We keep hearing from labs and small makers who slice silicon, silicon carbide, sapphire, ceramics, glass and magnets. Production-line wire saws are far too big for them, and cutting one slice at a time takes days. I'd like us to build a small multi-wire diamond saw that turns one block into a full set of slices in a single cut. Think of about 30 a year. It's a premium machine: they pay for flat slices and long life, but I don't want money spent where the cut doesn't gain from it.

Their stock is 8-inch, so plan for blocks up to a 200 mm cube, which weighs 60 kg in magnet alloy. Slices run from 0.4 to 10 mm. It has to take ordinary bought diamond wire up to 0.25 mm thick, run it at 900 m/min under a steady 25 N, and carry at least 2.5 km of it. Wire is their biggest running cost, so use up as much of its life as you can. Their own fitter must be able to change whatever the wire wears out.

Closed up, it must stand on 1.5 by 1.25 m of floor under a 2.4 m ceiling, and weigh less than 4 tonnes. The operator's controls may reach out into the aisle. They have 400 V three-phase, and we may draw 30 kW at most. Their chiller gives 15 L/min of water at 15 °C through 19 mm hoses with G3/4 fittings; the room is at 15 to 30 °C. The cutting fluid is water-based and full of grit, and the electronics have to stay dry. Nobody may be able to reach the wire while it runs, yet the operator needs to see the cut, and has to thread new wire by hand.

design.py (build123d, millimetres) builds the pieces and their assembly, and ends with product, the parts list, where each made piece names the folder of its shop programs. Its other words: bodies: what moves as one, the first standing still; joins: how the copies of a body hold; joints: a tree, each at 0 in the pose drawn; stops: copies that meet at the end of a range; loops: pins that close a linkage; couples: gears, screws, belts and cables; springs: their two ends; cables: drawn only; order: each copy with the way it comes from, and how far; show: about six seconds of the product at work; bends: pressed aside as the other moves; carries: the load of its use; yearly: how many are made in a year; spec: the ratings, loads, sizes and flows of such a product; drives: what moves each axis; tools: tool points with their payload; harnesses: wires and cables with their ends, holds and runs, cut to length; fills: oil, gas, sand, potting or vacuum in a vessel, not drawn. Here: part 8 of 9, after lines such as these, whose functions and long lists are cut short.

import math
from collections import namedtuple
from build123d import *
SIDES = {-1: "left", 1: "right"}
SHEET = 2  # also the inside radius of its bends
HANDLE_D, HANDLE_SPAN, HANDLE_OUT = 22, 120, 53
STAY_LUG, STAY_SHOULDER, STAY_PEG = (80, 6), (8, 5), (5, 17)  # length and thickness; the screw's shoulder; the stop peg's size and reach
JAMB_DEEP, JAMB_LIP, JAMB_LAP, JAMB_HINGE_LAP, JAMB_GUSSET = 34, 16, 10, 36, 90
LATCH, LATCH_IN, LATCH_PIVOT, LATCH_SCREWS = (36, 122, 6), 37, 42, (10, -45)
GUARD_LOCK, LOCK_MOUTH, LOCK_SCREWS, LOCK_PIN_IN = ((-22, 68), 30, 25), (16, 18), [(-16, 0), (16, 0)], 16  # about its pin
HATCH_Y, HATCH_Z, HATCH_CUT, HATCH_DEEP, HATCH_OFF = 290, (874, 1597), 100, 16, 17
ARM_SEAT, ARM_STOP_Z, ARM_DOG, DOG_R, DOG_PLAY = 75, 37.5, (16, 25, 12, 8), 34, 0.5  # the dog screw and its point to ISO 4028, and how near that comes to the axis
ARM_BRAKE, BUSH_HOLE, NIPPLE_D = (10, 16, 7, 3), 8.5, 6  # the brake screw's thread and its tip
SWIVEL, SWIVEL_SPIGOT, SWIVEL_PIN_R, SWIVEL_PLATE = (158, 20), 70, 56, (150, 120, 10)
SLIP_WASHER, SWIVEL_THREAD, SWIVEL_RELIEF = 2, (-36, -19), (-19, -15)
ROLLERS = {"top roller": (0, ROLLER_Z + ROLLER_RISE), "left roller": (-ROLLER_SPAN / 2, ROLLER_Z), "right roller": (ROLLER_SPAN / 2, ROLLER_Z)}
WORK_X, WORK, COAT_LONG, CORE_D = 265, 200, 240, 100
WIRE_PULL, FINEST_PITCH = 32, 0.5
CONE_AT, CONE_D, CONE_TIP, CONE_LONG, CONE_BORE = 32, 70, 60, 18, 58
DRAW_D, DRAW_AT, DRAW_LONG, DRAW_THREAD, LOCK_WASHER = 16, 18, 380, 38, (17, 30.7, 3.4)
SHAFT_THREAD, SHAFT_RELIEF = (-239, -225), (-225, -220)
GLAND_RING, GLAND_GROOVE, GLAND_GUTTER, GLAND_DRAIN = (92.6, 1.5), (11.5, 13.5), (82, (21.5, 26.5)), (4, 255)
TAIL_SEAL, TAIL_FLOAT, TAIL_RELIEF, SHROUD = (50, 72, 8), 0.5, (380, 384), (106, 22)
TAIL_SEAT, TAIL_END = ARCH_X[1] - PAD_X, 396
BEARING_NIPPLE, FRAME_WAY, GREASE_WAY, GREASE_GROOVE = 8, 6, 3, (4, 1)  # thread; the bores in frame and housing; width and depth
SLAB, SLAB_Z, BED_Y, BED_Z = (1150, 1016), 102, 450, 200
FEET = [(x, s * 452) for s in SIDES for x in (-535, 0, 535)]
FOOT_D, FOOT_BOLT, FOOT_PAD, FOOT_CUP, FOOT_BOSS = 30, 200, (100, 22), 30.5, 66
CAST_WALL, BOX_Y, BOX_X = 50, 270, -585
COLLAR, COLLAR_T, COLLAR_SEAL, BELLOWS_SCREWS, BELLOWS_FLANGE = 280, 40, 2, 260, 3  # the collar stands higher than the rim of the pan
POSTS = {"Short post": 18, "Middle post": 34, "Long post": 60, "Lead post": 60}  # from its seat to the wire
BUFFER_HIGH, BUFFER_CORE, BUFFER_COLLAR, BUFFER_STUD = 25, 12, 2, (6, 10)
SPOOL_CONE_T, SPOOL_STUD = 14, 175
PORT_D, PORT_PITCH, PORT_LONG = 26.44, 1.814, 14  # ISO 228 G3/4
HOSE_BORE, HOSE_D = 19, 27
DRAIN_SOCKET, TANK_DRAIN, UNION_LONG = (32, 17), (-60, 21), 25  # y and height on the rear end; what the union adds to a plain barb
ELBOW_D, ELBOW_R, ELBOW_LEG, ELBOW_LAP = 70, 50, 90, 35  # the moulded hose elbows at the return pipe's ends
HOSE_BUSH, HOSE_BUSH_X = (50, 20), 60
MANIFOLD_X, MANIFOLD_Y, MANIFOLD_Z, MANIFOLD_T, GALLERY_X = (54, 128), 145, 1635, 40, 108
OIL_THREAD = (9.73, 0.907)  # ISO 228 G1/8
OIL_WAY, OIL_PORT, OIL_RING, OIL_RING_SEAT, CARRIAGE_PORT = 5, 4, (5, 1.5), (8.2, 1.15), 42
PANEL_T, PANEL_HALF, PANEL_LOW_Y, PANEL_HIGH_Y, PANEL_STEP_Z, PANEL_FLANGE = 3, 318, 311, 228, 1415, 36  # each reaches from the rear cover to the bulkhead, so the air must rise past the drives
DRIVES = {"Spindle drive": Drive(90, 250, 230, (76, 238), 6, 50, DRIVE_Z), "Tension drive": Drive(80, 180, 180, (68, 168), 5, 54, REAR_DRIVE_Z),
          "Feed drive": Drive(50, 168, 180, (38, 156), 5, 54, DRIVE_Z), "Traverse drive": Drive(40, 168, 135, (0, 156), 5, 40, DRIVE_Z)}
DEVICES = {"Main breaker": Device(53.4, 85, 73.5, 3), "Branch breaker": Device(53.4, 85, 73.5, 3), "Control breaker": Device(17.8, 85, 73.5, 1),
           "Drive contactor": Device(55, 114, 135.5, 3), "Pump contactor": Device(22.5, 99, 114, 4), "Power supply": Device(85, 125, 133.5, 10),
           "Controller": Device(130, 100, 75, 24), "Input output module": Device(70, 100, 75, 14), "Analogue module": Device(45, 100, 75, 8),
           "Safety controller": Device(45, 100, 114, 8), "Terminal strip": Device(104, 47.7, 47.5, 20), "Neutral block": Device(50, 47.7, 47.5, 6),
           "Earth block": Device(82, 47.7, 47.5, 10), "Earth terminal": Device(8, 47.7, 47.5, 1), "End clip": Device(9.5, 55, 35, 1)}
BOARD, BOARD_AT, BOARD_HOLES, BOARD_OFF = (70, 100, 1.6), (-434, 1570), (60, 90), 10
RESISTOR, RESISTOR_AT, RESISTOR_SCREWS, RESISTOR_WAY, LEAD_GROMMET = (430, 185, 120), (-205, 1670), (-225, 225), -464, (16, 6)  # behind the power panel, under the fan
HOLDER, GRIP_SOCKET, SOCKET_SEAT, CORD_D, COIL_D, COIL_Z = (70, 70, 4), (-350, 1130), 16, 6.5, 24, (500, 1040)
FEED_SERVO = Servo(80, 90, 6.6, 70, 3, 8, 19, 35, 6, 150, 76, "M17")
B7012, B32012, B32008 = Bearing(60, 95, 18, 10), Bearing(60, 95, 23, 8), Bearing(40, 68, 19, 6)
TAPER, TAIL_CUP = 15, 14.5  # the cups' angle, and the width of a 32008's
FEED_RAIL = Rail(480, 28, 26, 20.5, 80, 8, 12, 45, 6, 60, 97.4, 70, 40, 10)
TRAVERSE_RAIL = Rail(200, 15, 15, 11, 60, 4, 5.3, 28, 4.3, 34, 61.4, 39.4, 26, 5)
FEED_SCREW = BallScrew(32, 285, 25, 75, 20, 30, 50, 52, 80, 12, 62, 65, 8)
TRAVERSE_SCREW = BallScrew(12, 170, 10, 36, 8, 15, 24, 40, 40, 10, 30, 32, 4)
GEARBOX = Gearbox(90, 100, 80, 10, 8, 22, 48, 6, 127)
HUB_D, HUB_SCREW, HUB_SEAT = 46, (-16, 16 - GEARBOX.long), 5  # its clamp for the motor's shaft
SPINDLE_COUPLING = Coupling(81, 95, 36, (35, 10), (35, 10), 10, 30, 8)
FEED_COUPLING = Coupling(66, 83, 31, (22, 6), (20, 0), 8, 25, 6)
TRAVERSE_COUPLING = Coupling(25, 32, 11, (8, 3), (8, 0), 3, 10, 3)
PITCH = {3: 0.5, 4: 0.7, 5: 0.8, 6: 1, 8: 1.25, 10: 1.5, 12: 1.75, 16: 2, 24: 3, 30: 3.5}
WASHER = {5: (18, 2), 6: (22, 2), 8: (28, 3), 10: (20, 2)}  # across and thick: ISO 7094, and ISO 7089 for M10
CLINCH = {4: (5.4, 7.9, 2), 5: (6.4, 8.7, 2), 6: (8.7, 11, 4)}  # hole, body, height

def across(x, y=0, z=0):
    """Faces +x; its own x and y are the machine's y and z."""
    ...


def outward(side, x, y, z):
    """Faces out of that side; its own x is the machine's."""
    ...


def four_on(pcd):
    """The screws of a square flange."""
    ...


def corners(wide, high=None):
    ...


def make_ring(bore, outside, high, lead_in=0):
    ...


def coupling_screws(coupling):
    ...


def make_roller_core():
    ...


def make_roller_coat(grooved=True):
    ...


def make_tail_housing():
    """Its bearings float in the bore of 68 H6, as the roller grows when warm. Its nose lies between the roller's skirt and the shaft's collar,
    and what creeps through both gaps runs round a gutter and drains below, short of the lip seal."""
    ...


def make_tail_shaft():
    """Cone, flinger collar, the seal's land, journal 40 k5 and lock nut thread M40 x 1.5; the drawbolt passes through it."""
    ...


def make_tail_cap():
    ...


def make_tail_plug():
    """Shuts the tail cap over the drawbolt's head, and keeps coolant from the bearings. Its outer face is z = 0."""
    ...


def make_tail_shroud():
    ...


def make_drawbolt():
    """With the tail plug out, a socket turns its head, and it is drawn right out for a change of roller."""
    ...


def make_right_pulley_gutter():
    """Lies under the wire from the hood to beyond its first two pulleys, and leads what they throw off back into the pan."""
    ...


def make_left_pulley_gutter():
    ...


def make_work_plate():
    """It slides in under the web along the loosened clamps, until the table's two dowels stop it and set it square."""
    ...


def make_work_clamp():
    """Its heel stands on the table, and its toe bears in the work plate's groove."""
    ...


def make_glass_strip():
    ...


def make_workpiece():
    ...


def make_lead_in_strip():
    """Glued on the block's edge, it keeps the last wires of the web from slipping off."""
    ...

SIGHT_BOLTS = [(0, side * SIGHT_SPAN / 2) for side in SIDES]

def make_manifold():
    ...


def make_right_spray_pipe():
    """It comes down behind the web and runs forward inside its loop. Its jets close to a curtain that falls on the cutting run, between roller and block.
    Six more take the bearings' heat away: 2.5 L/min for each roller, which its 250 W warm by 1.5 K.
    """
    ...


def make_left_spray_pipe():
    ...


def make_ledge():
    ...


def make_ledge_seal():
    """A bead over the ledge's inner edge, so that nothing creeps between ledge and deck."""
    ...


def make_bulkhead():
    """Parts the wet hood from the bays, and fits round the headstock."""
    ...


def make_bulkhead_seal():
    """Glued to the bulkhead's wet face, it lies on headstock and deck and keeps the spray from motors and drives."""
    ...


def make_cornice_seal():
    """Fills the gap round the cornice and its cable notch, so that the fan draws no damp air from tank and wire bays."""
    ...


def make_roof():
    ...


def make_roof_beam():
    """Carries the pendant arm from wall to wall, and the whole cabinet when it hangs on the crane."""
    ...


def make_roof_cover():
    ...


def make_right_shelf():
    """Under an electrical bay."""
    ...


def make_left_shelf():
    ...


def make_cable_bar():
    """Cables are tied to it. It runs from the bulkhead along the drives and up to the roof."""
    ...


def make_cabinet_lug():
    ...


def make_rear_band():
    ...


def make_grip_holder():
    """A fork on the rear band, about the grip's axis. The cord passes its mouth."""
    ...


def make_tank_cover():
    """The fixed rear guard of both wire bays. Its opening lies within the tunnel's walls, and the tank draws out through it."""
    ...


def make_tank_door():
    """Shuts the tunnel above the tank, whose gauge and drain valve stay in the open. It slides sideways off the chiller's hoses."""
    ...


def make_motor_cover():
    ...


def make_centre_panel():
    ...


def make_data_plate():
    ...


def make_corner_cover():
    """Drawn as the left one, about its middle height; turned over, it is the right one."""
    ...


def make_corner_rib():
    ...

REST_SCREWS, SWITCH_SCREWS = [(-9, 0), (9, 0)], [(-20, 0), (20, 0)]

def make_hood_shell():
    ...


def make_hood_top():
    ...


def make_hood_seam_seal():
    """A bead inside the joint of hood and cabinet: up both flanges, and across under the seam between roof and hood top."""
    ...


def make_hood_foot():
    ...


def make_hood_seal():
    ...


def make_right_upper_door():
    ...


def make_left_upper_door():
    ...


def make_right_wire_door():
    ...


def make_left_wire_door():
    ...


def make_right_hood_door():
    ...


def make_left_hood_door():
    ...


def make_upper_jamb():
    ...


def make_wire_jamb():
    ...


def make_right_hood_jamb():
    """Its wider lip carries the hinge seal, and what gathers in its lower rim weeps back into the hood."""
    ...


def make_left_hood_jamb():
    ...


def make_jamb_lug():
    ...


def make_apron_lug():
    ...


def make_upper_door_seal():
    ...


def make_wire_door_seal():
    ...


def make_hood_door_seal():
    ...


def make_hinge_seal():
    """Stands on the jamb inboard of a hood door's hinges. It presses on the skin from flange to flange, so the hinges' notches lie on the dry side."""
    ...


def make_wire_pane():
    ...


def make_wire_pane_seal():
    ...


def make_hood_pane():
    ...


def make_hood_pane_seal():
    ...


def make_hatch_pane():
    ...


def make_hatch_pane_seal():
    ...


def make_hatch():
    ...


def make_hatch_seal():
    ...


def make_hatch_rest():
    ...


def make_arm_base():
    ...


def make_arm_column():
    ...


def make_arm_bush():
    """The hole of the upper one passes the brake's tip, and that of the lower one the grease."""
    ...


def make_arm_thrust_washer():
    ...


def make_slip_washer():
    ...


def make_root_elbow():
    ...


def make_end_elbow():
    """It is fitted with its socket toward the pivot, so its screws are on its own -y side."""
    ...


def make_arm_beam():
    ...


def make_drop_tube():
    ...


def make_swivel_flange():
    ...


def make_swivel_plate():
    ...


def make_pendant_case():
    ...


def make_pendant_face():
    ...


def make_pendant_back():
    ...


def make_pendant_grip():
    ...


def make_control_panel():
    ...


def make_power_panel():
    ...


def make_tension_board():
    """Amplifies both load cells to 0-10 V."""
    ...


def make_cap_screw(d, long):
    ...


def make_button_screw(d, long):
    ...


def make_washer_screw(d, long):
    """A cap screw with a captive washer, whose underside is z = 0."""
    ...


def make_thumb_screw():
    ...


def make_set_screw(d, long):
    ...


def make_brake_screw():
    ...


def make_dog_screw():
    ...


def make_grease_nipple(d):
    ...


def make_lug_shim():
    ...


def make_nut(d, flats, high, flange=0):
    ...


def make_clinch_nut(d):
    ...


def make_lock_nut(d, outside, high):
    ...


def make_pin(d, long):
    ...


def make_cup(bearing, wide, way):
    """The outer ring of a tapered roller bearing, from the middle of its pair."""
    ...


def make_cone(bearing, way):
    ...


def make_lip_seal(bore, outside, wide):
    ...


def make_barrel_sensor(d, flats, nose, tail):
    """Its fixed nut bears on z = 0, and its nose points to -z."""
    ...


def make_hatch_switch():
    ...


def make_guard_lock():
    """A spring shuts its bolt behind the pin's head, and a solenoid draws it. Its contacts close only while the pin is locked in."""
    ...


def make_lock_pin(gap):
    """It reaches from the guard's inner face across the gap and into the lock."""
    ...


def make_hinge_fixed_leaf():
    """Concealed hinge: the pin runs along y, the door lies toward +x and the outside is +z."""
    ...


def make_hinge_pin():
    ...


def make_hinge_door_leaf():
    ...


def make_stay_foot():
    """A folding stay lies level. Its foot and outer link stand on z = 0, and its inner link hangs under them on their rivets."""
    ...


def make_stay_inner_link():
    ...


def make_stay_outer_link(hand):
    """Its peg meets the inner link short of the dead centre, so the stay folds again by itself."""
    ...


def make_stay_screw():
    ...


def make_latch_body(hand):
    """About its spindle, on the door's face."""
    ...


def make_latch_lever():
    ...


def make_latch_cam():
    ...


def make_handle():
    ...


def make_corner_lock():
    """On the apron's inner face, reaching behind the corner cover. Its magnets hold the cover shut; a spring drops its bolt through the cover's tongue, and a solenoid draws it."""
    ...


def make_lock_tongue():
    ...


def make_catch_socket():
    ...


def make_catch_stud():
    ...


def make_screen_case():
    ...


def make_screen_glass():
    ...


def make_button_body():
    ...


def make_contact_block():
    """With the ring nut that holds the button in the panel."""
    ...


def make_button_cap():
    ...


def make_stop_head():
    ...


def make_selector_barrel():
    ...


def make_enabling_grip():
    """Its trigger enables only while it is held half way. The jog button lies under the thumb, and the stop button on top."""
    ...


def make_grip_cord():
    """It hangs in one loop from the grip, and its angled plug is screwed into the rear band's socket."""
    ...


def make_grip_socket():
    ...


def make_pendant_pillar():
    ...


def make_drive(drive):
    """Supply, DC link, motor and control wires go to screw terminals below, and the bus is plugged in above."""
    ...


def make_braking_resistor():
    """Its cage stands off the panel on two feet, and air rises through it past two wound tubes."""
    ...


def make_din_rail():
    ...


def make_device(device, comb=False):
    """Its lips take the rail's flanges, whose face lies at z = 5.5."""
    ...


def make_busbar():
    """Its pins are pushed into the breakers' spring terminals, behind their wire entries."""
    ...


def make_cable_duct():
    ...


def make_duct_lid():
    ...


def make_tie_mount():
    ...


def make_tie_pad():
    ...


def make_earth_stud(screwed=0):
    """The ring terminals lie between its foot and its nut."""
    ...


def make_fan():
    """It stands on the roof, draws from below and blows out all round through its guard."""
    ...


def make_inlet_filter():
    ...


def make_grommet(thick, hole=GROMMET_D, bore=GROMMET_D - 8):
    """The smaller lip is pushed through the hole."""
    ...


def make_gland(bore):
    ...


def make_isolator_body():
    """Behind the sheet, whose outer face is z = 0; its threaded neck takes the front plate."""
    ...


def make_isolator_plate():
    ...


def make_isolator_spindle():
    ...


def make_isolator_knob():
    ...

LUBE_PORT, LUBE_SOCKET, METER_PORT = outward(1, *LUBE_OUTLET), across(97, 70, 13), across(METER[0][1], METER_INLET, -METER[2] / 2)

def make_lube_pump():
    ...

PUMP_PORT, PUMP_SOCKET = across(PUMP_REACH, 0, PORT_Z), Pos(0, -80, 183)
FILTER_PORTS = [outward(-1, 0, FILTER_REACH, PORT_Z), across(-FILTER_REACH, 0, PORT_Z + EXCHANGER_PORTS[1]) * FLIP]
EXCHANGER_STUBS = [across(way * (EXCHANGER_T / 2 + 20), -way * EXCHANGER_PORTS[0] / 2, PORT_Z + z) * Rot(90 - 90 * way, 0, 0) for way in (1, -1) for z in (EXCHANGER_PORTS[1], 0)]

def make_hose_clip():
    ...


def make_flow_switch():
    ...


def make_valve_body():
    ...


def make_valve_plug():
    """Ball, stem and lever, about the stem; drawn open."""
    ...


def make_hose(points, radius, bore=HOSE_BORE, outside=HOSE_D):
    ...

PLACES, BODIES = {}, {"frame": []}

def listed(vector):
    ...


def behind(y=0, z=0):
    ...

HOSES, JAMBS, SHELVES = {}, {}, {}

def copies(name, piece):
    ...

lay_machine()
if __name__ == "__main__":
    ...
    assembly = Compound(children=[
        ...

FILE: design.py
        *copies("Ledge", make_ledge()),  # Ledge
        *copies("Hinge fixed leaf", make_hinge_fixed_leaf()),  # Hinge fixed leaf
        *copies("Upper jamb", make_upper_jamb()),  # Upper jamb
        *copies("Wire jamb", make_wire_jamb()),  # Wire jamb
        *copies("Left shelf", make_left_shelf()),  # Left shelf
        *copies("Right shelf", make_right_shelf()),  # Right shelf
        *copies("Clinch nut M6", make_clinch_nut(6)),  # Clinch nut M6
        *copies("Cabinet lug", make_cabinet_lug()),  # Cabinet lug

        *copies("Bulkhead", make_bulkhead()),  # Bulkhead
        *copies("Roof beam", make_roof_beam()),  # Roof beam
        *copies("Roof", make_roof()),  # Roof
        *copies("Rear band", make_rear_band()),  # Rear band
        *copies("Grommet", make_grommet(SHEET)),  # Grommet
        *copies("Bulkhead seal", make_bulkhead_seal()),  # Bulkhead seal
        *copies("Ledge seal", make_ledge_seal()),  # Ledge seal
        *copies("Hood seam seal", make_hood_seam_seal()),  # Hood seam seal
        *copies("Left pulley gutter", make_left_pulley_gutter()),  # Left pulley gutter
        *copies("Right pulley gutter", make_right_pulley_gutter()),  # Right pulley gutter
        *copies("Panel grommet", make_grommet(PANEL_T)),  # Panel grommet
        *copies("Cable bar", make_cable_bar()),  # Cable bar
        *copies("Hood gland", make_gland(16)),  # Hood gland
        *copies("Tie mount", make_tie_mount()),  # Tie mount
        *copies("Tie pad", make_tie_pad()),  # Tie pad
        *copies("Earth stud", make_earth_stud()),  # Earth stud
        *copies("Earth bolt", make_earth_stud(10)),  # Earth bolt
        *copies("Hose clip", make_hose_clip()),  # Hose clip
        *copies("Arm base", make_arm_base()),  # Arm base
        *copies("Arm column", make_arm_column()),  # Arm column
        *copies("Isolator body", make_isolator_body()),  # Isolator body
        *copies("Isolator spindle", make_isolator_spindle()),  # Isolator spindle
        *copies("Isolator plate", make_isolator_plate()),  # Isolator plate
        *copies("Isolator knob", make_isolator_knob()),  # Isolator knob
        *copies("Mains gland", make_gland(22.5)),  # Mains gland
        *copies("Gland nut", make_nut(32, 36, 5)),  # Gland nut
        *copies("Guard switch", make_barrel_sensor(18, 24, 22, 24)),  # Guard switch
        *copies("Guard lock", make_guard_lock()),  # Guard lock
        *copies("Door lock pin", make_lock_pin(JAMB_DEEP - SHEET)),  # Door lock pin
        *copies("Hatch lock pin", make_lock_pin(HATCH_OFF)),  # Hatch lock pin
        *copies("Sensor nut M18", make_nut(18, 24, 4)),  # Sensor nut M18
        *copies("Control panel", make_control_panel()),  # Control panel
        *copies("Cable duct", make_cable_duct()),  # Cable duct
        *copies("Duct lid", make_duct_lid()),  # Duct lid
        *copies("Busbar", make_busbar()),  # Busbar
        *copies("Neutral block", make_device(DEVICES["Neutral block"])),  # Neutral block
        *copies("Earth block", make_device(DEVICES["Earth block"])),  # Earth block
        *copies("Earth terminal", make_device(DEVICES["Earth terminal"])),  # Earth terminal
        *copies("Safety controller", make_device(DEVICES["Safety controller"])),  # Safety controller
        *copies("Braking resistor", make_braking_resistor()),  # Braking resistor
        *copies("Lead grommet", make_grommet(PANEL_T, *LEAD_GROMMET)),  # Lead grommet
        *copies("Din rail", make_din_rail()),  # Din rail
        *copies("End clip", make_device(DEVICES["End clip"])),  # End clip
        *copies("Terminal strip", make_device(DEVICES["Terminal strip"])),  # Terminal strip
        *copies("Control breaker", make_device(DEVICES["Control breaker"], comb=True)),  # Control breaker
        *copies("Power supply", make_device(DEVICES["Power supply"])),  # Power supply
        *copies("Controller", make_device(DEVICES["Controller"])),  # Controller
        *copies("Input output module", make_device(DEVICES["Input output module"])),  # Input output module
        *copies("Analogue module", make_device(DEVICES["Analogue module"])),  # Analogue module
        *copies("Spindle drive", make_drive(DRIVES["Spindle drive"])),  # Spindle drive
        *copies("Tension drive", make_drive(DRIVES["Tension drive"])),  # Tension drive
        *copies("Feed drive", make_drive(DRIVES["Feed drive"])),  # Feed drive
        *copies("Traverse drive", make_drive(DRIVES["Traverse drive"])),  # Traverse drive
        *copies("Board standoff", make_ring(3, 4.2, BOARD_OFF)),  # Board standoff
        *copies("Tension board", make_tension_board()),  # Tension board
        *copies("Power panel", make_power_panel()),  # Power panel
        *copies("Main breaker", make_device(DEVICES["Main breaker"])),  # Main breaker
        *copies("Drive contactor", make_device(DEVICES["Drive contactor"])),  # Drive contactor
        *copies("Branch breaker", make_device(DEVICES["Branch breaker"], comb=True)),  # Branch breaker
        *copies("Pump contactor", make_device(DEVICES["Pump contactor"])),  # Pump contactor
        *copies("Fan", make_fan()),  # Fan
        *copies("Roof cover", make_roof_cover()),  # Roof cover
        *copies("Roller core", make_roller_core()),  # Roller core
        *copies("Roller coat", make_roller_coat()),  # Roller coat
        *copies("Tail shroud", make_tail_shroud()),  # Tail shroud
        *copies("Tail housing", make_tail_housing()),  # Tail housing
        *copies("Tail seal", make_lip_seal(*TAIL_SEAL)),  # Tail seal
        *copies("Tail shaft", make_tail_shaft()),  # Tail shaft
        *copies("Bearing 32008 inner ring", make_cone(B32008, 1)),  # Bearing 32008 inner ring
        *copies("Bearing 32008 outer ring", make_cup(B32008, TAIL_CUP, 1)),  # Bearing 32008 outer ring
        *copies("Lock nut M40", make_lock_nut(40, 58, 14)),  # Lock nut M40
        *copies("Tail cap", make_tail_cap()),  # Tail cap
        *copies("Tail plug", make_tail_plug()),  # Tail plug
        *copies("Bearing nipple", make_grease_nipple(BEARING_NIPPLE)),  # Bearing nipple
        *copies("Drawbolt", make_drawbolt()),  # Drawbolt
        *copies("Manifold", make_manifold()),  # Manifold
        *copies("Left spray pipe", make_left_spray_pipe()),  # Left spray pipe
        *copies("Right spray pipe", make_right_spray_pipe()),  # Right spray pipe
        *copies("Spray plug", make_set_screw(16, 10)),  # Spray plug
        *copies("Valve body", make_valve_body()),  # Valve body
        *copies("Valve plug", make_valve_plug()),  # Valve plug
        *copies("Flow switch", make_flow_switch()),  # Flow switch
        *copies("Supply hose", make_hose(*HOSES["Supply hose"])),  # Supply hose
        *copies("Hose bush", make_ring(HOSE_D, *HOSE_BUSH, 1)),  # Hose bush
        *copies("Drain hose", make_hose(*HOSES["Drain hose"])),  # Drain hose
        *copies("Hood shell", make_hood_shell()),  # Hood shell
        *copies("Left hood jamb", make_left_hood_jamb()),  # Left hood jamb
        *copies("Right hood jamb", make_right_hood_jamb()),  # Right hood jamb
        *copies("Hinge seal", make_hinge_seal()),  # Hinge seal
        *copies("Hood foot", make_hood_foot()),  # Hood foot
        *copies("Hood top", make_hood_top()),  # Hood top
        *copies("Hood seal", make_hood_seal()),  # Hood seal
        *copies("Catch socket", make_catch_socket()),  # Catch socket
        *copies("Hatch rest", make_hatch_rest()),  # Hatch rest
        *copies("Hatch switch", make_hatch_switch()),  # Hatch switch
        *copies("Arm thrust washer", make_arm_thrust_washer()),  # Arm thrust washer
        *copies("Root elbow", make_root_elbow()),  # Root elbow
        *copies("Arm bush", make_arm_bush()),  # Arm bush
        *copies("Dog screw", make_dog_screw()),  # Dog screw
        *copies("Lug shim", make_lug_shim()),  # Lug shim
        *copies("Brake screw", make_brake_screw()),  # Brake screw
        *copies("Grease nipple", make_grease_nipple(NIPPLE_D)),  # Grease nipple
        *copies("Arm beam", make_arm_beam()),  # Arm beam
        *copies("End elbow", make_end_elbow()),  # End elbow
        *copies("Swivel flange", make_swivel_flange()),  # Swivel flange
        *copies("Drop tube", make_drop_tube()),  # Drop tube
        *copies("Pendant case", make_pendant_case()),  # Pendant case
        *copies("Swivel plate", make_swivel_plate()),  # Swivel plate
        *copies("Pendant face", make_pendant_face()),  # Pendant face
        *copies("Screen case", make_screen_case()),  # Screen case
        *copies("Screen glass", make_screen_glass()),  # Screen glass
        *copies("Flange nut M4", make_nut(4, 7, 4, 12)),  # Flange nut M4
        *copies("Button body", make_button_body()),  # Button body
        *copies("Button cap", make_button_cap()),  # Button cap
        *copies("Selector body", make_button_body()),  # Selector body
        *copies("Selector barrel", make_selector_barrel()),  # Selector barrel
        *copies("Selector contact block", make_contact_block()),  # Selector contact block
        *copies("Grip holder", make_grip_holder()),  # Grip holder
        *copies("Enabling grip", make_enabling_grip()),  # Enabling grip
        *copies("Grip cord", make_grip_cord()),  # Grip cord
        *copies("Grip socket", make_grip_socket()),  # Grip socket
        *copies("Contact block", make_contact_block()),  # Contact block
        *copies("Stop button body", make_button_body()),  # Stop button body
        *copies("Stop head", make_stop_head()),  # Stop head
        *copies("Stop contact block", make_contact_block()),  # Stop contact block
        *copies("Pendant pillar", make_pendant_pillar()),  # Pendant pillar
        *copies("Pendant grip", make_pendant_grip()),  # Pendant grip
        *copies("Slip washer", make_slip_washer()),  # Slip washer
        *copies("Lock nut M70", make_lock_nut(70, 92, 18)),  # Lock nut M70
        *copies("Pendant back", make_pendant_back()),  # Pendant back
        *copies("Lube pump", make_lube_pump()),  # Lube pump
        *copies("Corner lock", make_corner_lock()),  # Corner lock
        *copies("Lock tongue", make_lock_tongue()),  # Lock tongue
        *copies("Corner cover", make_corner_cover()),  # Corner cover
        *copies("Corner rib", make_corner_rib()),  # Corner rib
        *copies("Hinge door leaf", make_hinge_door_leaf()),  # Hinge door leaf
        *copies("Handle", make_handle()),  # Handle
        *copies("Jamb lug", make_jamb_lug()),  # Jamb lug
        *copies("Apron lug", make_apron_lug()),  # Apron lug
        *copies("Stay foot", make_stay_foot()),  # Stay foot
        *copies("Stay inner link", make_stay_inner_link()),  # Stay inner link
        *copies("Stay left link", make_stay_outer_link(-1)),  # Stay left link
        *copies("Stay right link", make_stay_outer_link(1)),  # Stay right link
        *copies("Stay screw", make_stay_screw()),  # Stay screw
        *copies("Hinge pin", make_hinge_pin()),  # Hinge pin
        *copies("Upper door seal", make_upper_door_seal()),  # Upper door seal
        *copies("Left upper door", make_left_upper_door()),  # Left upper door
        *copies("Guard magnet", make_pin(16, 5)),  # Guard magnet
        *copies("Left latch body", make_latch_body(1)),  # Left latch body
        *copies("Latch lever", make_latch_lever()),  # Latch lever
        *copies("Latch cam", make_latch_cam()),  # Latch cam
        *copies("Wire door seal", make_wire_door_seal()),  # Wire door seal
        *copies("Left wire door", make_left_wire_door()),  # Left wire door
        *copies("Wire pane seal", make_wire_pane_seal()),  # Wire pane seal
        *copies("Wire pane", make_wire_pane()),  # Wire pane
        *copies("Hood door seal", make_hood_door_seal()),  # Hood door seal
        *copies("Left hood door", make_left_hood_door()),  # Left hood door
        *copies("Hood pane seal", make_hood_pane_seal()),  # Hood pane seal
        *copies("Hood pane", make_hood_pane()),  # Hood pane
        *copies("Right upper door", make_right_upper_door()),  # Right upper door
        *copies("Right latch body", make_latch_body(-1)),  # Right latch body
        *copies("Right wire door", make_right_wire_door()),  # Right wire door
        *copies("Right hood door", make_right_hood_door()),  # Right hood door
        *copies("Tank cover", make_tank_cover()),  # Tank cover
        *copies("Tank door", make_tank_door()),  # Tank door
        *copies("Thumb screw", make_thumb_screw()),  # Thumb screw
        *copies("Cornice seal", make_cornice_seal()),  # Cornice seal
        *copies("Motor cover", make_motor_cover()),  # Motor cover
        *copies("Inlet filter", make_inlet_filter()),  # Inlet filter
        *copies("Centre panel", make_centre_panel()),  # Centre panel
        *copies("Data plate", make_data_plate()),  # Data plate
        *copies("Work plate", make_work_plate()),  # Work plate
        *copies("Glass strip", make_glass_strip()),  # Glass strip
        *copies("Workpiece", make_workpiece()),  # Workpiece
        *copies("Lead-in strip", make_lead_in_strip()),  # Lead-in strip
        *copies("Work clamp", make_work_clamp()),  # Work clamp
        *copies("Hatch", make_hatch()),  # Hatch
        *copies("Catch stud", make_catch_stud()),  # Catch stud
        *copies("Hatch pane seal", make_hatch_pane_seal()),  # Hatch pane seal
        *copies("Hatch pane", make_hatch_pane()),  # Hatch pane
        *copies("Hatch seal", make_hatch_seal()),  # Hatch seal
        *copies("Button screw M4x6", make_button_screw(4, 6)),  # Button screw M4x6
        *copies("Button screw M4x8", make_button_screw(4, 8)),  # Button screw M4x8
        *copies("Button screw M4x10", make_button_screw(4, 10)),  # Button screw M4x10
        *copies("Button screw M5x6", make_button_screw(5, 6)),  # Button screw M5x6
        *copies("Button screw M5x10", make_button_screw(5, 10)),  # Button screw M5x10
        *copies("Button screw M5x12", make_button_screw(5, 12)),  # Button screw M5x12
        *copies("Button screw M6x12", make_button_screw(6, 12)),  # Button screw M6x12
        *copies("Button screw M8x16", make_button_screw(8, 16)),  # Button screw M8x16
        *copies("Cap screw M3x6", make_cap_screw(3, 6)),  # Cap screw M3x6
        *copies("Cap screw M3x10", make_cap_screw(3, 10)),  # Cap screw M3x10
        *copies("Cap screw M4x14", make_cap_screw(4, 14)),  # Cap screw M4x14
        *copies("Cap screw M4x16", make_cap_screw(4, 16)),  # Cap screw M4x16
        *copies("Cap screw M4x20", make_cap_screw(4, 20)),  # Cap screw M4x20
        *copies("Cap screw M5x16", make_cap_screw(5, 16)),  # Cap screw M5x16
        *copies("Cap screw M5x35", make_cap_screw(5, 35)),  # Cap screw M5x35
        *copies("Cap screw M6x12", make_cap_screw(6, 12)),  # Cap screw M6x12
        *copies("Cap screw M6x16", make_cap_screw(6, 16)),  # Cap screw M6x16
        *copies("Cap screw M6x20", make_cap_screw(6, 20)),  # Cap screw M6x20
        *copies("Cap screw M6x25", make_cap_screw(6, 25)),  # Cap screw M6x25
        *copies("Cap screw M6x30", make_cap_screw(6, 30)),  # Cap screw M6x30
        *copies("Cap screw M6x35", make_cap_screw(6, 35)),  # Cap screw M6x35
        *copies("Cap screw M8x22", make_cap_screw(8, 22)),  # Cap screw M8x22
        *copies("Cap screw M8x25", make_cap_screw(8, 25)),  # Cap screw M8x25
        *copies("Cap screw M8x30", make_cap_screw(8, 30)),  # Cap screw M8x30
        *copies("Cap screw M8x45", make_cap_screw(8, 45)),  # Cap screw M8x45
        *copies("Cap screw M8x60", make_cap_screw(8, 60)),  # Cap screw M8x60
        *copies("Cap screw M10x30", make_cap_screw(10, 30)),  # Cap screw M10x30
        *copies("Washer screw M5x12", make_washer_screw(5, 12)),  # Washer screw M5x12
        *copies("Washer screw M6x20", make_washer_screw(6, 20)),  # Washer screw M6x20
        *copies("Washer screw M8x25", make_washer_screw(8, 25)),  # Washer screw M8x25
        *copies("Washer screw M10x55", make_washer_screw(10, 55)),  # Washer screw M10x55
        *copies("Cap screw M10x60", make_cap_screw(10, 60)),  # Cap screw M10x60
        *copies("Cap screw M12x40", make_cap_screw(12, 40)),  # Cap screw M12x40
        *copies("Stainless cap screw M6x12", make_cap_screw(6, 12)),  # Stainless cap screw M6x12
        *copies("Stainless cap screw M6x16", make_cap_screw(6, 16)),  # Stainless cap screw M6x16
        *copies("Stainless cap screw M6x20", make_cap_screw(6, 20)),  # Stainless cap screw M6x20
        *copies("Stainless cap screw M8x30", make_cap_screw(8, 30)),  # Stainless cap screw M8x30
        *copies("Stainless cap screw M8x40", make_cap_screw(8, 40)),  # Stainless cap screw M8x40
        *copies("Stainless cap screw M8x55", make_cap_screw(8, 55)),  # Stainless cap screw M8x55
        *copies("Stainless cap screw M8x90", make_cap_screw(8, 90)),  # Stainless cap screw M8x90
        *copies("Stainless cap screw M8x100", make_cap_screw(8, 100)),  # Stainless cap screw M8x100
        *copies("Stainless cap screw M10x35", make_cap_screw(10, 35)),  # Stainless cap screw M10x35
        *copies("Set screw M6x12", make_set_screw(6, 12)),  # Set screw M6x12
        *copies("Set screw M12x20", make_set_screw(12, 20)),  # Set screw M12x20
    ])


BLUE, GREY, IRON = "#a9c3d8 paint", "#8b8f95 paint", "#232529 paint"
STEEL_SHEET, MILD, C45, ALLOY, NITRIDING = "steel DC01", "mild steel S235", "steel C45", "alloy steel 42CrMo4", "nitriding steel 31CrMoV9"
S304, S303, S420, AL = "stainless steel 304", "stainless steel 303", "stainless steel 420", "aluminium 6061-T6"


def made(material, finish, *names, **more):
    return {name: {"folder": name.lower().replace(" ", "_"), "material": material, "finish": finish, **more} for name in names}


def bought(name, material, finish, grams, *threads, **more):
    return {"bought": name, "material": material, "finish": finish, "grams": grams, **({"threads": list(threads)} if threads else {}), **more}


def thread(male, d, z0, z1, place=Location(), pitch=None):
    return {"male": male, "d": d, "pitch": pitch or PITCH[d], "from": listed((place * Pos(0, 0, z0)).position), "to": listed((place * Pos(0, 0, z1)).position)}


def tapped(d, points, z0, z1):
    return [thread(False, d, z0, z1, Pos(*point)) for point in points]


def pipe_thread(male, place=Location()):
    return thread(male, PORT_D, 0, -PORT_LONG, place, PORT_PITCH)


def oil_thread(male, place=Location()):
    return thread(male, OIL_THREAD[0], 0, -6 if male else -8, place, OIL_THREAD[1])


def servo(use, name, case, shaft):
    return {f"{use} motor case": bought(name, "aluminium and steel", "black paint", case), f"{use} motor shaft": bought(name, C45, "steel", shaft)}


def rings(size, name, outer, inner):
    return {f"Bearing {size} {ring} ring": bought(name, "bearing steel 100Cr6", "ground steel", grams) for ring, grams in (("outer", outer), ("inner", inner))}


def guide(use, name, rail, bar, runner):
    return {f"{use} rail": bought(name, "bearing steel", "ground steel", bar),
            f"{use} rail block": bought(name, "bearing steel", "ground steel", runner, *tapped(rail.screw, corners(rail.holes), rail.top, rail.top - rail.deep))}


def ball_screw(use, name, screw, pitch, spindle, nut):
    return {f"{use} ball screw": bought(name, "bearing steel", "bright steel", spindle, thread(True, screw.journal, -screw.journal_long, 16 - screw.journal_long, pitch=pitch)),
            f"{use} ball nut": bought(name, "bearing steel", "grey steel", nut)}


def support(use, name, housing, inner):
    return {f"{use} support housing": bought(name, C45, "blackened steel", housing), f"{use} support inner": bought(name, "bearing steel", "ground steel", inner)}


def lock_nut(d, pitch, outside, high, grams):
    return {f"Lock nut M{d}": bought(f"precision lock nut M{d} x {pitch}, {outside} x {high}, radial screws", ALLOY, "blackened steel", grams, thread(False, d, 0, high, pitch=pitch))}


def web_load(name):
    """All turns of the wire pull a roller toward the two others."""
    own = Vector(WORK_X, *ROLLERS[name])
    pull = sum(((Vector(WORK_X, *ROLLERS[other]) - own).normalized() for other in ROLLERS if other != name), Vector()) * (WIRE_PULL * WORK / FINEST_PITCH)
    return {"on": f"Roller core-{list(ROLLERS).index(name) + 1}", "newtons": round(pull.length, -2), "way": listed(pull.normalized()), "at": listed(own)}


SCREW_STANDARDS = {"Cap screw": "ISO4762 {}", "Stainless cap screw": "ISO4762 {} A4", "Button screw": "ISO7380 {} A2", "Set screw": "ISO4026 {} A2"}
GEARS = "two-stage planetary gearbox, flange 90, ratio 20, 130 N m"
FOLDS = "square rubber bellows 246 x 246, 12 folds, 45 to 300 long, with end flanges"
HINGE = "concealed weld-on cabinet hinge 40 long, loose pin 5"
STAY = "folding door stay 2 x 188 with a stop and a weld-on foot"
LOCK = "cabinet lever latch 36 x 122, quarter turn with detent, lock barrel and cam"
CATCH = "ball stud catch 9 mm, weld stud and closed rubber socket, holding 70 N"
TOUCH = "open-frame touch panel 12 inch, 24 V 12 W"
PUSH = "push button 22 mm with metal bezel, momentary, 1 NO"
STOP = "emergency stop button 22 mm with metal bezel, head 40, twist release, 2 NC"
KEY_SWITCH = "key selector switch 22 mm with metal bezel, three positions, 2 NO"
ENABLING = "hand-held enabling switch, three positions, 2 channels, with jog button and emergency stop button 2 NC, 24 V"
MAIN_SWITCH = "rotary isolator 3-pole and neutral, 63 A, 230 V / 400 V, with detent, single-hole fixing 22 mm"
VALVE = "ball valve G3/4 male to female, T handle, PTFE seats"

product = {
    "name": "Small multi-wire diamond saw",
    "yearly": 30,
    "pieces": {
        **made("cast iron GJL-300", IRON, "Frame", threads=tapped(FOOT_D, FEET, BED_Z, BED_Z - CAST_WALL)),
        **made("cast iron GJL-300", IRON, "Feed slide"),
        **made(S420, "stainless", "Spindle housing", "Roller core", "Tail housing", "Table", "Work plate"),
        **made(S303, "stainless", "Spindle gland", "Tail cap", "Tail shroud", "Work clamp", "Lead cap", *POSTS),
        **made(NITRIDING, "ground steel", "Spindle shaft", threads=[thread(False, DRAW_D, CONE_AT + CONE_LONG, DRAW_AT - 4), thread(True, B7012.bore, *SHAFT_THREAD, pitch=2)]),
        **made(NITRIDING, "ground steel", "Tail shaft", threads=[thread(True, B32008.bore, TAIL_END, TAIL_RELIEF[1], pitch=1.5)]),
        **made(ALLOY, "blackened steel", "Spool stud", threads=[thread(True, DRAW_D, 0, DRAW_THREAD), thread(True, DRAW_D, SPOOL_STUD - DRAW_THREAD, SPOOL_STUD)]),
        **made(C45, "blackened steel", "Foot pad", "Spindle sleeve", "Spindle cover", "Motor ring", "Spool cone", "Nut block", "Feed bridge", "Feed lantern", "Feed stop"),
        **made(MILD, "blackened steel", "Limit flag"),
        **made("cast polyurethane", "#6fb32e plastic", "Roller coat"),
        **made("cast polyurethane", "#b5701f plastic", "Pulley rim"),
        **made("cast polyurethane", "#dcdcd4 plastic", "Lead rim"),
        **made(AL, "aluminium", "Spool", "Pulley hub", "Lead hub"),
        **made(AL, "black anodised aluminium", "Tension plate", "Tension arm", "Traverse plate", "Traverse carriage", "Traverse end block", "Traverse bearing block", "Traverse motor block"),
        **made(S304, "stainless", "Lead bar", "Lead foot", "Pan", "Pan collar", "Drain spigot", "Gutter", "Left drip guard", "Right drip guard",
               "Tank shell", "Tank end", "Tank rear end", "Tank lug", "Tank weir", "Tank lid", "Bulkhead", "Limit bracket", "Traverse cover", "Cable bar", "Jamb lug",
               "Bay tray", "Return pipe", "Left spray pipe", "Right spray pipe", "Left pulley gutter", "Right pulley gutter"),
        **made(S304, "stainless", "Manifold", threads=[pipe_thread(False, outward(1, GALLERY_X, MANIFOLD_Y, 0))]),
        **made(S304, GREY, "Hood shell", "Hood top", "Hood foot", "Left hood jamb", "Right hood jamb", "Left hood door", "Right hood door", "Hatch", "Pendant face"),
        **made(STEEL_SHEET, BLUE, "Left wall", "Right wall", "Apron", "Ledge", "Roof", "Roof cover", "Left shelf", "Right shelf", "Rear band", "Tank cover", "Motor cover", "Centre panel", "Corner cover",
               "Tank door", "Corner rib", "Left upper door", "Right upper door", "Left wire door", "Right wire door", "Upper jamb", "Wire jamb", "Pendant case", "Pendant back"),
        **made(MILD, BLUE, "Roof beam", "Cabinet lug", "Apron lug", "Grip holder", "Arm base", "Arm column", "Arm beam", "Drop tube", "Swivel plate"),
        **made(MILD, BLUE, "Swivel flange", threads=[thread(True, SWIVEL_SPIGOT, *SWIVEL_THREAD, pitch=2)]),
        **made(AL, BLUE, "Root elbow", "End elbow", "Pendant grip"),
        **made("aluminium 5052-H32", "aluminium", "Data plate"),
        **made("galvanised steel DX51D", "zinc steel", "Control panel", "Power panel"),
        **made("FR4", "green plastic", "Tension board"),
        **made("PC", "clear", "Wire pane", "Hood pane", "Hatch pane"),
        **made("rubber EPDM", "black rubber", "Hood seal", "Bulkhead seal", "Collar seal", "Wire pane seal", "Hood pane seal", "Hatch pane seal"),
        **made("foam", "black foam", "Upper door seal", "Wire door seal", "Hood door seal", "Hinge seal", "Hatch seal", "Cornice seal"),
        **made("acetal (POM)", "black plastic", "Hatch rest", "Slip washer", "Arm thrust washer"),
        **made("bronze CuSn12", "bronze", "Arm bush"),

        **{name: {"bought": SCREW_STANDARDS[kind].format(size), "finish": "blackened steel" if kind == "Cap screw" else "stainless"}
           for name in PLACES for kind, _, size in [name.rpartition(" ")] if kind in SCREW_STANDARDS},
        **{f"Clinch nut M{d}": {"bought": f"CLINCH M{d}"} for d in CLINCH},
        "Stainless clinch nut M5": {"bought": "CLINCH M5", "material": "hardened stainless steel 17-4PH", "finish": "stainless"},  # harder than the tank's 304
        **{f"Washer screw M{d}x{long}": bought(f"socket cap screw M{d} x {long} with a captive {kind} of {WASHER[d][0]}", material, finish, grams, thread(True, d, 0, WASHER[d][1] - long))
           for d, long, kind, material, finish, grams in ((5, 12, "sealing washer", S304, "stainless", 7), (6, 20, "sealing washer", S304, "stainless", 12),
                                                          (8, 25, "washer", "steel", "zinc steel", 28), (10, 55, "washer", "steel", "zinc steel", 47))},
        "Lug shim": bought("peelable shim washer 35 x 35 for M8, packed to between 0.5 and 8", S304, "stainless", 36),
        "Thumb screw": bought("knurled thumb screw M6 x 10, DIN 464, stainless", S303, "stainless", 28, thread(True, 6, 0, -10)),
        "Lock washer M16": bought("wedge-locking washer pair M16, 17 x 30.7 x 3.4, DIN 25201", "steel", "zinc steel", 11),  # drawn as one ring
        "Pulley washer": bought("thick washer 8.4 x 16 x 4, stainless", S304, "stainless", 4.6),
        "Pulley circlip": bought("circlip for a bore of 28, 1.2 thick, DIN 472, stainless", "stainless spring steel", "stainless", 1.7, flexible=True),
        "Nylon lock nut M8": {"bought": "ISO7040 M8", "material": S304, "finish": "stainless"},
        "Nut M16": {"bought": "ISO4032 M16"},
        "Drawbolt": bought("hexagon bolt M16 x 380, DIN 931, 10.9", "alloy steel", "blackened steel", 630, thread(True, DRAW_D, 57 - DRAW_LONG, -DRAW_LONG)),
        "Levelling screw": bought("levelling screw M30 x 200, square head 19", C45, "blackened steel", 1100, thread(True, FOOT_D, 0, -FOOT_BOLT)),
        "Foot nut": {"bought": "ISO4035 M30", "finish": "blackened steel"},
        "Lock nut M10": {"bought": "ISO4035 M10x1"},
        "Dowel pin": {"bought": "ISO2338 8x24", "material": S303, "finish": "stainless"},
        "Board standoff": {"bought": "STANDOFF M3x10"},
        "Guard magnet": {"bought": "MAGNET 16x5"},
        **rings(6001, "matched pair of sealed ball bearings, 12 x 28 x 16 together", 30, 14),  # two 6001-2RS, drawn as one
        "Flange nut M4": bought("nut M4 with a flange of 12, stainless", S304, "stainless", 1.5, thread(False, 4, 0, 4)),
        "Weld stud": bought("weld stud M4 x 12 with a foot of 8, stainless", S304, "stainless", 1.4, thread(True, 4, 0.8, 12)),
        "Sensor nut M12": bought("sensor nut M12 x 1", "brass", "nickel", 5, thread(False, 12, 0, 4, pitch=1)),
        "Sensor nut M18": bought("sensor nut M18 x 1", "brass", "nickel", 8, thread(False, 18, 0, 4, pitch=1)),
        "Gland nut": bought("gland lock nut M32 x 1.5", "brass", "nickel", 14, thread(False, 32, 0, 5, pitch=1.5)),
        "Spray plug": bought("screw plug M16 x 1.5, DIN 906", S304, "stainless", 12, thread(True, 16, 0, -10, pitch=1.5)),
        "Brake screw": bought("set screw M10 x 16 with a nylon tip and a locking patch", "stainless steel and PA6", "stainless", 7, thread(True, ARM_BRAKE[0], 0, -ARM_BRAKE[1])),
        "Dog screw": bought("set screw M16 x 25 with a dog point, ISO 4028, 45H, with a locking patch", "alloy steel", "zinc steel", 27, thread(True, ARM_DOG[0], 0, ARM_DOG[3] - ARM_DOG[1])),
        "Grease nipple": bought("grease nipple M6, DIN 71412 A", "steel", "zinc steel", 3, thread(True, NIPPLE_D, 0, -5.5)),
        "Bearing nipple": bought("grease nipple M8, DIN 71412 A, stainless", S303, "stainless", 5, thread(True, BEARING_NIPPLE, 0, -5.5)),
        "Spindle key": bought("parallel key 10 x 8 x 28, DIN 6885 A", C45, "steel", 16),
        **lock_nut(25, 1.5, 38, 12, 55), **lock_nut(40, 1.5, 58, 14, 140), **lock_nut(60, 2, 80, 16, 260), **lock_nut(70, 2, 92, 18, 370),

        **rings(7012, "angular contact bearing 7012, 60 x 95 x 18, 15 deg, P4, greased for life", 184, 226),
        **rings(32012, "tapered roller bearing 32012 X, 60 x 95 x 23, 82 kN, P5, matched face to face, spacer with grease holes", 230, 380),  # each cup is drawn with its half of the spacer
        **rings(32008, "tapered roller bearing 32008 X, 40 x 68 x 19, 53 kN, P5, matched back to back, spacer with grease holes", 95, 180),
        "Spindle seal": bought("rotary shaft seal 70 x 85 x 8, type A, fkm", "rubber FKM", "black rubber", 32),
        **{name: {"bought": f"ORING {bore}x{cord}", "material": "rubber FKM"} for name, (bore, cord) in (("Gland ring", GLAND_RING), ("Oil ring", OIL_RING))},
        "Drive pin": bought("slotted spring pin ISO 8752 6 x 14, heavy duty, stainless", "stainless spring steel", "stainless", 1.9),
        "Tail seal": bought("rotary shaft seal 50 x 72 x 8, type A, fkm", "rubber FKM", "black rubber", 36),
        "Tail plug": bought("end cover seal 37 x 10, rubber on a steel cup", "rubber NBR", "black rubber", 9),
        **servo("Spindle", "AC servo motor 180 flange, 4.4 kW, 1500 rpm rated and 3000 at most, one-cable socket M23", 15660, 2340),
        **servo("Tension", "AC servo motor 130 flange, 1.8 kW, 1500 rpm, one-cable socket M17", 7850, 750),
        **servo("Feed", "AC servo motor 80 flange, 0.75 kW, 3000 rpm, brake, one-cable socket M17", 2506, 374),
        **servo("Traverse", "AC servo motor 40 flange, 0.1 kW, 3000 rpm, absolute encoder, one-cable socket M17", 435, 46),
        **{f"{use} coupling": bought(name, "aluminium hubs, stainless steel bellows", "aluminium", grams,
                                     *[thread(False, sizes.screw, -0.5, sizes.seat - sizes.screw_long, across(0, *point)) for point in coupling_screws(sizes)])
           for use, name, sizes, grams in (("Spindle", "bellows coupling 150 N m, 81 x 95, keyed bores 35", SPINDLE_COUPLING, 900),
                                           ("Feed", "bellows coupling 60 N m, 66 x 83, bores 22 keyed and 20", FEED_COUPLING, 530),
                                           ("Traverse", "bellows coupling 2 N m, 25 x 32, bores 8 keyed and 8", TRAVERSE_COUPLING, 28))},

        **guide("Feed", "profile rail and carriage 30, standard, 480 long, 38.7 kN", FEED_RAIL, 2150, 880),
        **guide("Traverse", "profile rail and carriage 15, standard, 200 long, 11.4 kN", TRAVERSE_RAIL, 290, 180),
        **ball_screw("Feed", "ball screw and nut 32 x 5, thread 285 long, 18.8 kN", FEED_SCREW, 1.5, 1980, 619),
        **ball_screw("Traverse", "ball screw and nut 12 x 4, thread 170 long, 8.8 kN", TRAVERSE_SCREW, 1, 170, 137),
        **support("Feed", "ball screw support unit FK25, flange 98, pilot 63, 7.1 kN", 960, 164),
        **support("Traverse", "ball screw support unit FK10, flange 52, pilot 34, 1.9 kN", 118, 23),
        "Gearbox housing": bought(GEARS, "steel and aluminium", "grey paint", 3608, *tapped(6, four_on(FEED_SERVO.bolts), -GEARBOX.long, 13 - GEARBOX.long)),
        "Gearbox shaft": bought(GEARS, ALLOY, "steel", 390),
        "Gearbox hub": bought(GEARS, "steel", "steel", 350, thread(False, 5, -0.5, -13, across(0, *HUB_SCREW))),
        "Bellows": bought(FOLDS, "rubber NBR", "black rubber", 450),
        "Bellows foot flange": bought(FOLDS, S304, "stainless", 660),
        "Bellows head flange": bought(FOLDS, S304, "stainless", 1320, *tapped(6, corners(BELLOWS_SCREWS), 2 * BELLOWS_FLANGE, 0)),
        "Wire pack": bought("electroplated diamond wire 0.25 mm, 2 km", "spring steel", "grey steel", 800),
        "Workpiece": bought("silicon block 200 x 200 x 70", "silicon", "#5f6b6c plastic", 6520, prop=True),
        "Glass strip": bought("sacrificial float glass 200 x 200 x 10", "glass", "clear", 1000, prop=True),
        "Lead-in strip": bought("sacrificial resin strip 50 x 12 x 8", "epoxy", "#55524a plastic", 7, prop=True),
        "Buffer": bought("stop pin 20 x 25 with a bonded polyurethane sleeve of 90 Shore A on a steel core of 12, one stud M6", C45, "black plastic", 32, thread(True, BUFFER_STUD[0], 0, -BUFFER_STUD[1])),
        "Traverse bumper": bought("polyurethane bumper 12 x 20, 90 Shore A, one stud M4", "rubber PU", "black rubber", 4, thread(True, 4, 0, -6)),
        "Load cell": bought("radial force sensor 100 N, flange 76, 10 V bridge, plug M12", "aluminium", "aluminium", 280, thread(False, 8, 36, 21)),

        "Coolant pump": bought("coolant immersion pump 63 L/min, 220 deep, 180 W, 400 V, plug M17", "cast iron and aluminium", "grey paint", 6000, pipe_thread(False, PUMP_PORT)),
        "Coolant filter": bought("screen filter with a washable element of 300 micron and a clogging gauge, stainless housing 100 x 250, G3/4", S304, "stainless", 3200,
                                 *[pipe_thread(False, place) for place in FILTER_PORTS]),
        "Heat exchanger": bought("brazed plate heat exchanger 76 x 206 on a foot, 20 plates, G3/4 female on both faces", "stainless steel 316 and copper", "stainless", 1900,
                                 *[pipe_thread(False, place) for place in EXCHANGER_STUBS]),
        "Chip basket": bought("strainer basket 230 x 150 x 110, stainless mesh", S304, "stainless", 900),
        "Hose barb": bought("hose barb fitting G3/4, hose 19 mm, straight, brass", "brass", "brass", 116, pipe_thread(True)),
        "Flow switch": bought("inline flow switch G3/4, 10 L/min, 24 V, plug M12", "brass", "nickel", 420, pipe_thread(True), pipe_thread(False, Pos(0, 0, 60))),
        "Valve body": bought(VALVE, "brass", "nickel", 230, pipe_thread(True), pipe_thread(False, Pos(0, 0, 60))),
        "Valve plug": bought(VALVE, "brass", "red paint", 80),
        **{name: bought("coolant hose 19 x 27, EPDM with a wire helix, least bend radius 50", "rubber EPDM", "black rubber", grams, tube=HOSE_D)
           for name, grams in (("Filter hose", 55), ("Supply hose", 900))},
        "Pump hose": bought("moulded hose elbow 90 degrees, 19 x 27, radius 25, legs cut to 117 and 58, EPDM", "rubber EPDM", "black rubber", 60, tube=HOSE_D),
        **dict.fromkeys(("Drain hose", "Return elbow"), bought("moulded hose elbow 90 degrees, 60 x 70, legs 90, EPDM", "rubber EPDM", "black rubber", 190, tube=ELBOW_D)),
        "Return bush": bought("rubber wall bush 80 x 57 x 60, for a pipe of 60", "rubber EPDM", "black rubber", 175),
        "Ear clip": bought("open-ended ear clip 27, band 7 x 0.8, stainless", S304, "stainless", 4, flexible=True),
        "Drain ear clip": bought("open-ended ear clip 70, band 7 x 0.8, stainless", S304, "stainless", 10, flexible=True),
        "Hood seam seal": bought("polyurethane joint sealant, 85 ml", "rubber PU", "grey rubber", 100),
        "Ledge seal": bought("polyurethane joint sealant, 35 ml", "rubber PU", "grey rubber", 42),
        "Pan seal": bought("polyurethane joint sealant, 40 ml", "rubber PU", "grey rubber", 48),
        "Hose bush": bought("rubber wall bush 50 x 27 x 20", "rubber EPDM", "black rubber", 33),
        "Lube pump": bought("timed oil pump with 2 L reservoir, 24 V 25 W, 15 bar", "aluminium and plastic", "light grey plastic", 2500, oil_thread(False, LUBE_PORT)),
        "Metering block": bought("oil metering block, five outlets of 0.03 cm3 in its flange, inlet G1/8", "aluminium", "aluminium", 340, oil_thread(False, METER_PORT)),
        "Oil fitting": bought("push-in oil fitting G1/8, 6 mm tube, straight, 40 bar", "brass", "nickel", 14, oil_thread(True)),
        "Drain socket": bought("weld-on half socket G3/4, EN 10241", S304, "stainless", 36, thread(False, PORT_D, DRAIN_SOCKET[1], 0, pitch=PORT_PITCH)),
        "Hose union": bought("hose barb fitting G3/4, hose 19 mm, with a flat-sealing union and hand nut, brass", "brass", "brass", 290, pipe_thread(True)),
        "Sight gauge": bought("level gauge 127 centres, hollow bolts M10 with seals", "PA12 and stainless steel", "clear", 130, *[thread(True, 10, 0, -21, Pos(*point)) for point in SIGHT_BOLTS]),
        "Gauge nut": {"bought": "ISO4035 M10", "finish": "stainless"},
        "Float switch": bought("float level switch 200 long on a flange, reed contact 24 V, plug M12", "PP", "grey plastic", 60),
        "Hose clip": bought("two-part hose clip 27 on a post, tapped M6", "PP", "black plastic", 14, thread(False, 6, 0, 14)),

        "Hinge fixed leaf": bought(HINGE, S304, "stainless", 60),
        **{f"Stay {part}": bought(STAY, S304, "stainless", grams) for part, grams in (("foot", 32), ("inner link", 85), ("left link", 95), ("right link", 95))},
        "Stay screw": bought("shoulder screw 8 x 5, M6 x 6, with a locking patch", S304, "stainless", 9, thread(True, 6, STAY_SHOULDER[1], STAY_SHOULDER[1] + STAY_LUG[1])),
        "Hinge pin": bought(HINGE, S304, "stainless", 7),
        "Hinge door leaf": bought(HINGE, S304, "stainless", 35),
        **{f"{word.title()} latch body": bought(LOCK, "zinc", "chrome", 190, *tapped(4, [(0, v - LATCH_PIVOT) for v in LATCH_SCREWS], 0, 4.8)) for word in SIDES.values()},
        "Latch lever": bought(LOCK, "zinc", "chrome", 110),
        "Latch cam": bought(LOCK, "steel", "zinc steel", 25),
        "Handle": bought("loop handle 120 centres, bar 22, tapped M8", "PA6-GF30", "#e3170d plastic", 110, *tapped(8, [(0, side * HANDLE_SPAN / 2) for side in SIDES], 0, 16)),
        "Corner lock": bought("coded guard locking safety switch 110 x 36 x 30 with magnetic latching of 60 N, holding 1000 N, locked by spring, solenoid release 24 V 4 W, 2 NC, plug M12",
                              "PBT-GF30 and ferrite magnet", "black plastic", 230),
        "Lock tongue": bought("weld-on actuator tongue for a guard lock, 28 x 24 x 4", S304, "stainless", 18),
        "Catch socket": bought(CATCH, "rubber EPDM", "black rubber", 2),
        "Catch stud": bought(CATCH, S304, "stainless", 11),

        "Guard switch": bought("coded magnetic safety switch M18, 2 NC, 24 V, plug M12", "stainless steel", "stainless", 70, thread(True, 18, -22, 0, pitch=1)),
        "Hatch switch": bought("coded magnetic safety switch 54 x 22, 2 NC, 24 V, plug M8", "PBT-GF30", "#77787c plastic", 25, *tapped(4, SWITCH_SCREWS, 0, 6.5)),
        "Guard lock": bought("coded guard locking safety switch 90 x 30 x 25, holding 1000 N, locked by spring, solenoid release 24 V 4 W, 2 NC, plug M12", "PBT-GF30", "black plastic", 160,
                             *tapped(4, LOCK_SCREWS, 0, 8)),
        "Door lock pin": bought("weld-on actuator pin for a guard lock, 8 x 48", S304, "stainless", 20),
        "Hatch lock pin": bought("weld-on actuator pin for a guard lock, 8 x 33", S304, "stainless", 14),
        "Limit sensor": bought("inductive limit sensor M12 x 60, 2 mm, PNP 24 V, plug M12", "brass", "nickel", 32, thread(True, 12, -20, 0, pitch=1)),
        "Screen case": bought(TOUCH, "steel and plastics", "dark grey plastic", 1530),
        "Screen glass": bought(TOUCH, "glass", "#1f3f9a plastic", 380),
        "Button body": bought(PUSH, "zinc and PA6", "chrome", 20, thread(True, 22, -3, -20, pitch=1)),
        "Contact block": bought(PUSH, "PA6 V0", "black plastic", 14, thread(False, 22, -3, -22, pitch=1)),
        "Button cap": bought(PUSH, "PA6", "black plastic", 3),
        "Stop button body": bought(STOP, "zinc and PA6", "chrome", 22, thread(True, 22, -3, -20, pitch=1)),
        "Stop contact block": bought(STOP, "PA6 V0", "black plastic", 24, thread(False, 22, -3, -22, pitch=1)),
        "Stop head": bought(STOP, "PA6", "#d9382e plastic", 14),
        "Selector body": bought(KEY_SWITCH, "zinc and PA6", "chrome", 24, thread(True, 22, -3, -20, pitch=1)),
        "Selector contact block": bought(KEY_SWITCH, "PA6 V0", "black plastic", 24, thread(False, 22, -3, -22, pitch=1)),
        "Selector barrel": bought(KEY_SWITCH, "zinc and PA6", "black plastic", 12),
        "Enabling grip": bought(ENABLING, "PA6", "yellow plastic", 240),
        "Grip cord": bought("coiled control cord 8 x 0.25, coil 24 across, 1.1 m at rest and 4 m drawn out, with an angled plug M12", "rubber PU", "black rubber", 480,
                            thread(True, 12, 0, 8, behind(*GRIP_SOCKET), 1)),
        "Grip socket": bought("panel socket M12, 8 poles, with solder cups, in a knurled press-in housing for a hole of 16", "brass", "nickel", 22, thread(False, 12, 8, -1, pitch=1)),
        "Pendant pillar": bought("hexagon standoff M4 x 128, 12 across flats", "aluminium", "aluminium", 42, thread(False, 4, 0, 12), thread(False, 4, 128, 116)),
        "Spindle drive": bought("servo drive 5 kW, 400 V, 17 A, with mains filter, braking chopper, fused DC link, STO and safe motion, 90 x 250 x 230", "aluminium and pc-abs v0", "dark grey plastic", 3700),
        "Tension drive": bought("servo drive 2 kW, 400 V, 8.4 A, with mains filter, braking chopper, fused DC link, STO and safe motion, 80 x 180 x 180", "aluminium and pc-abs v0", "dark grey plastic", 2300),
        "Feed drive": bought("servo drive 0.75 kW, 230 V, 5.5 A, with mains filter, braking resistor, STO and safe motion, 50 x 168 x 180", "aluminium and pc-abs v0", "dark grey plastic", 1200),
        "Traverse drive": bought("servo drive 0.1 kW, 230 V, 0.9 A, with mains filter, braking resistor, STO and safe motion, 40 x 168 x 135", "aluminium and pc-abs v0", "dark grey plastic", 800),
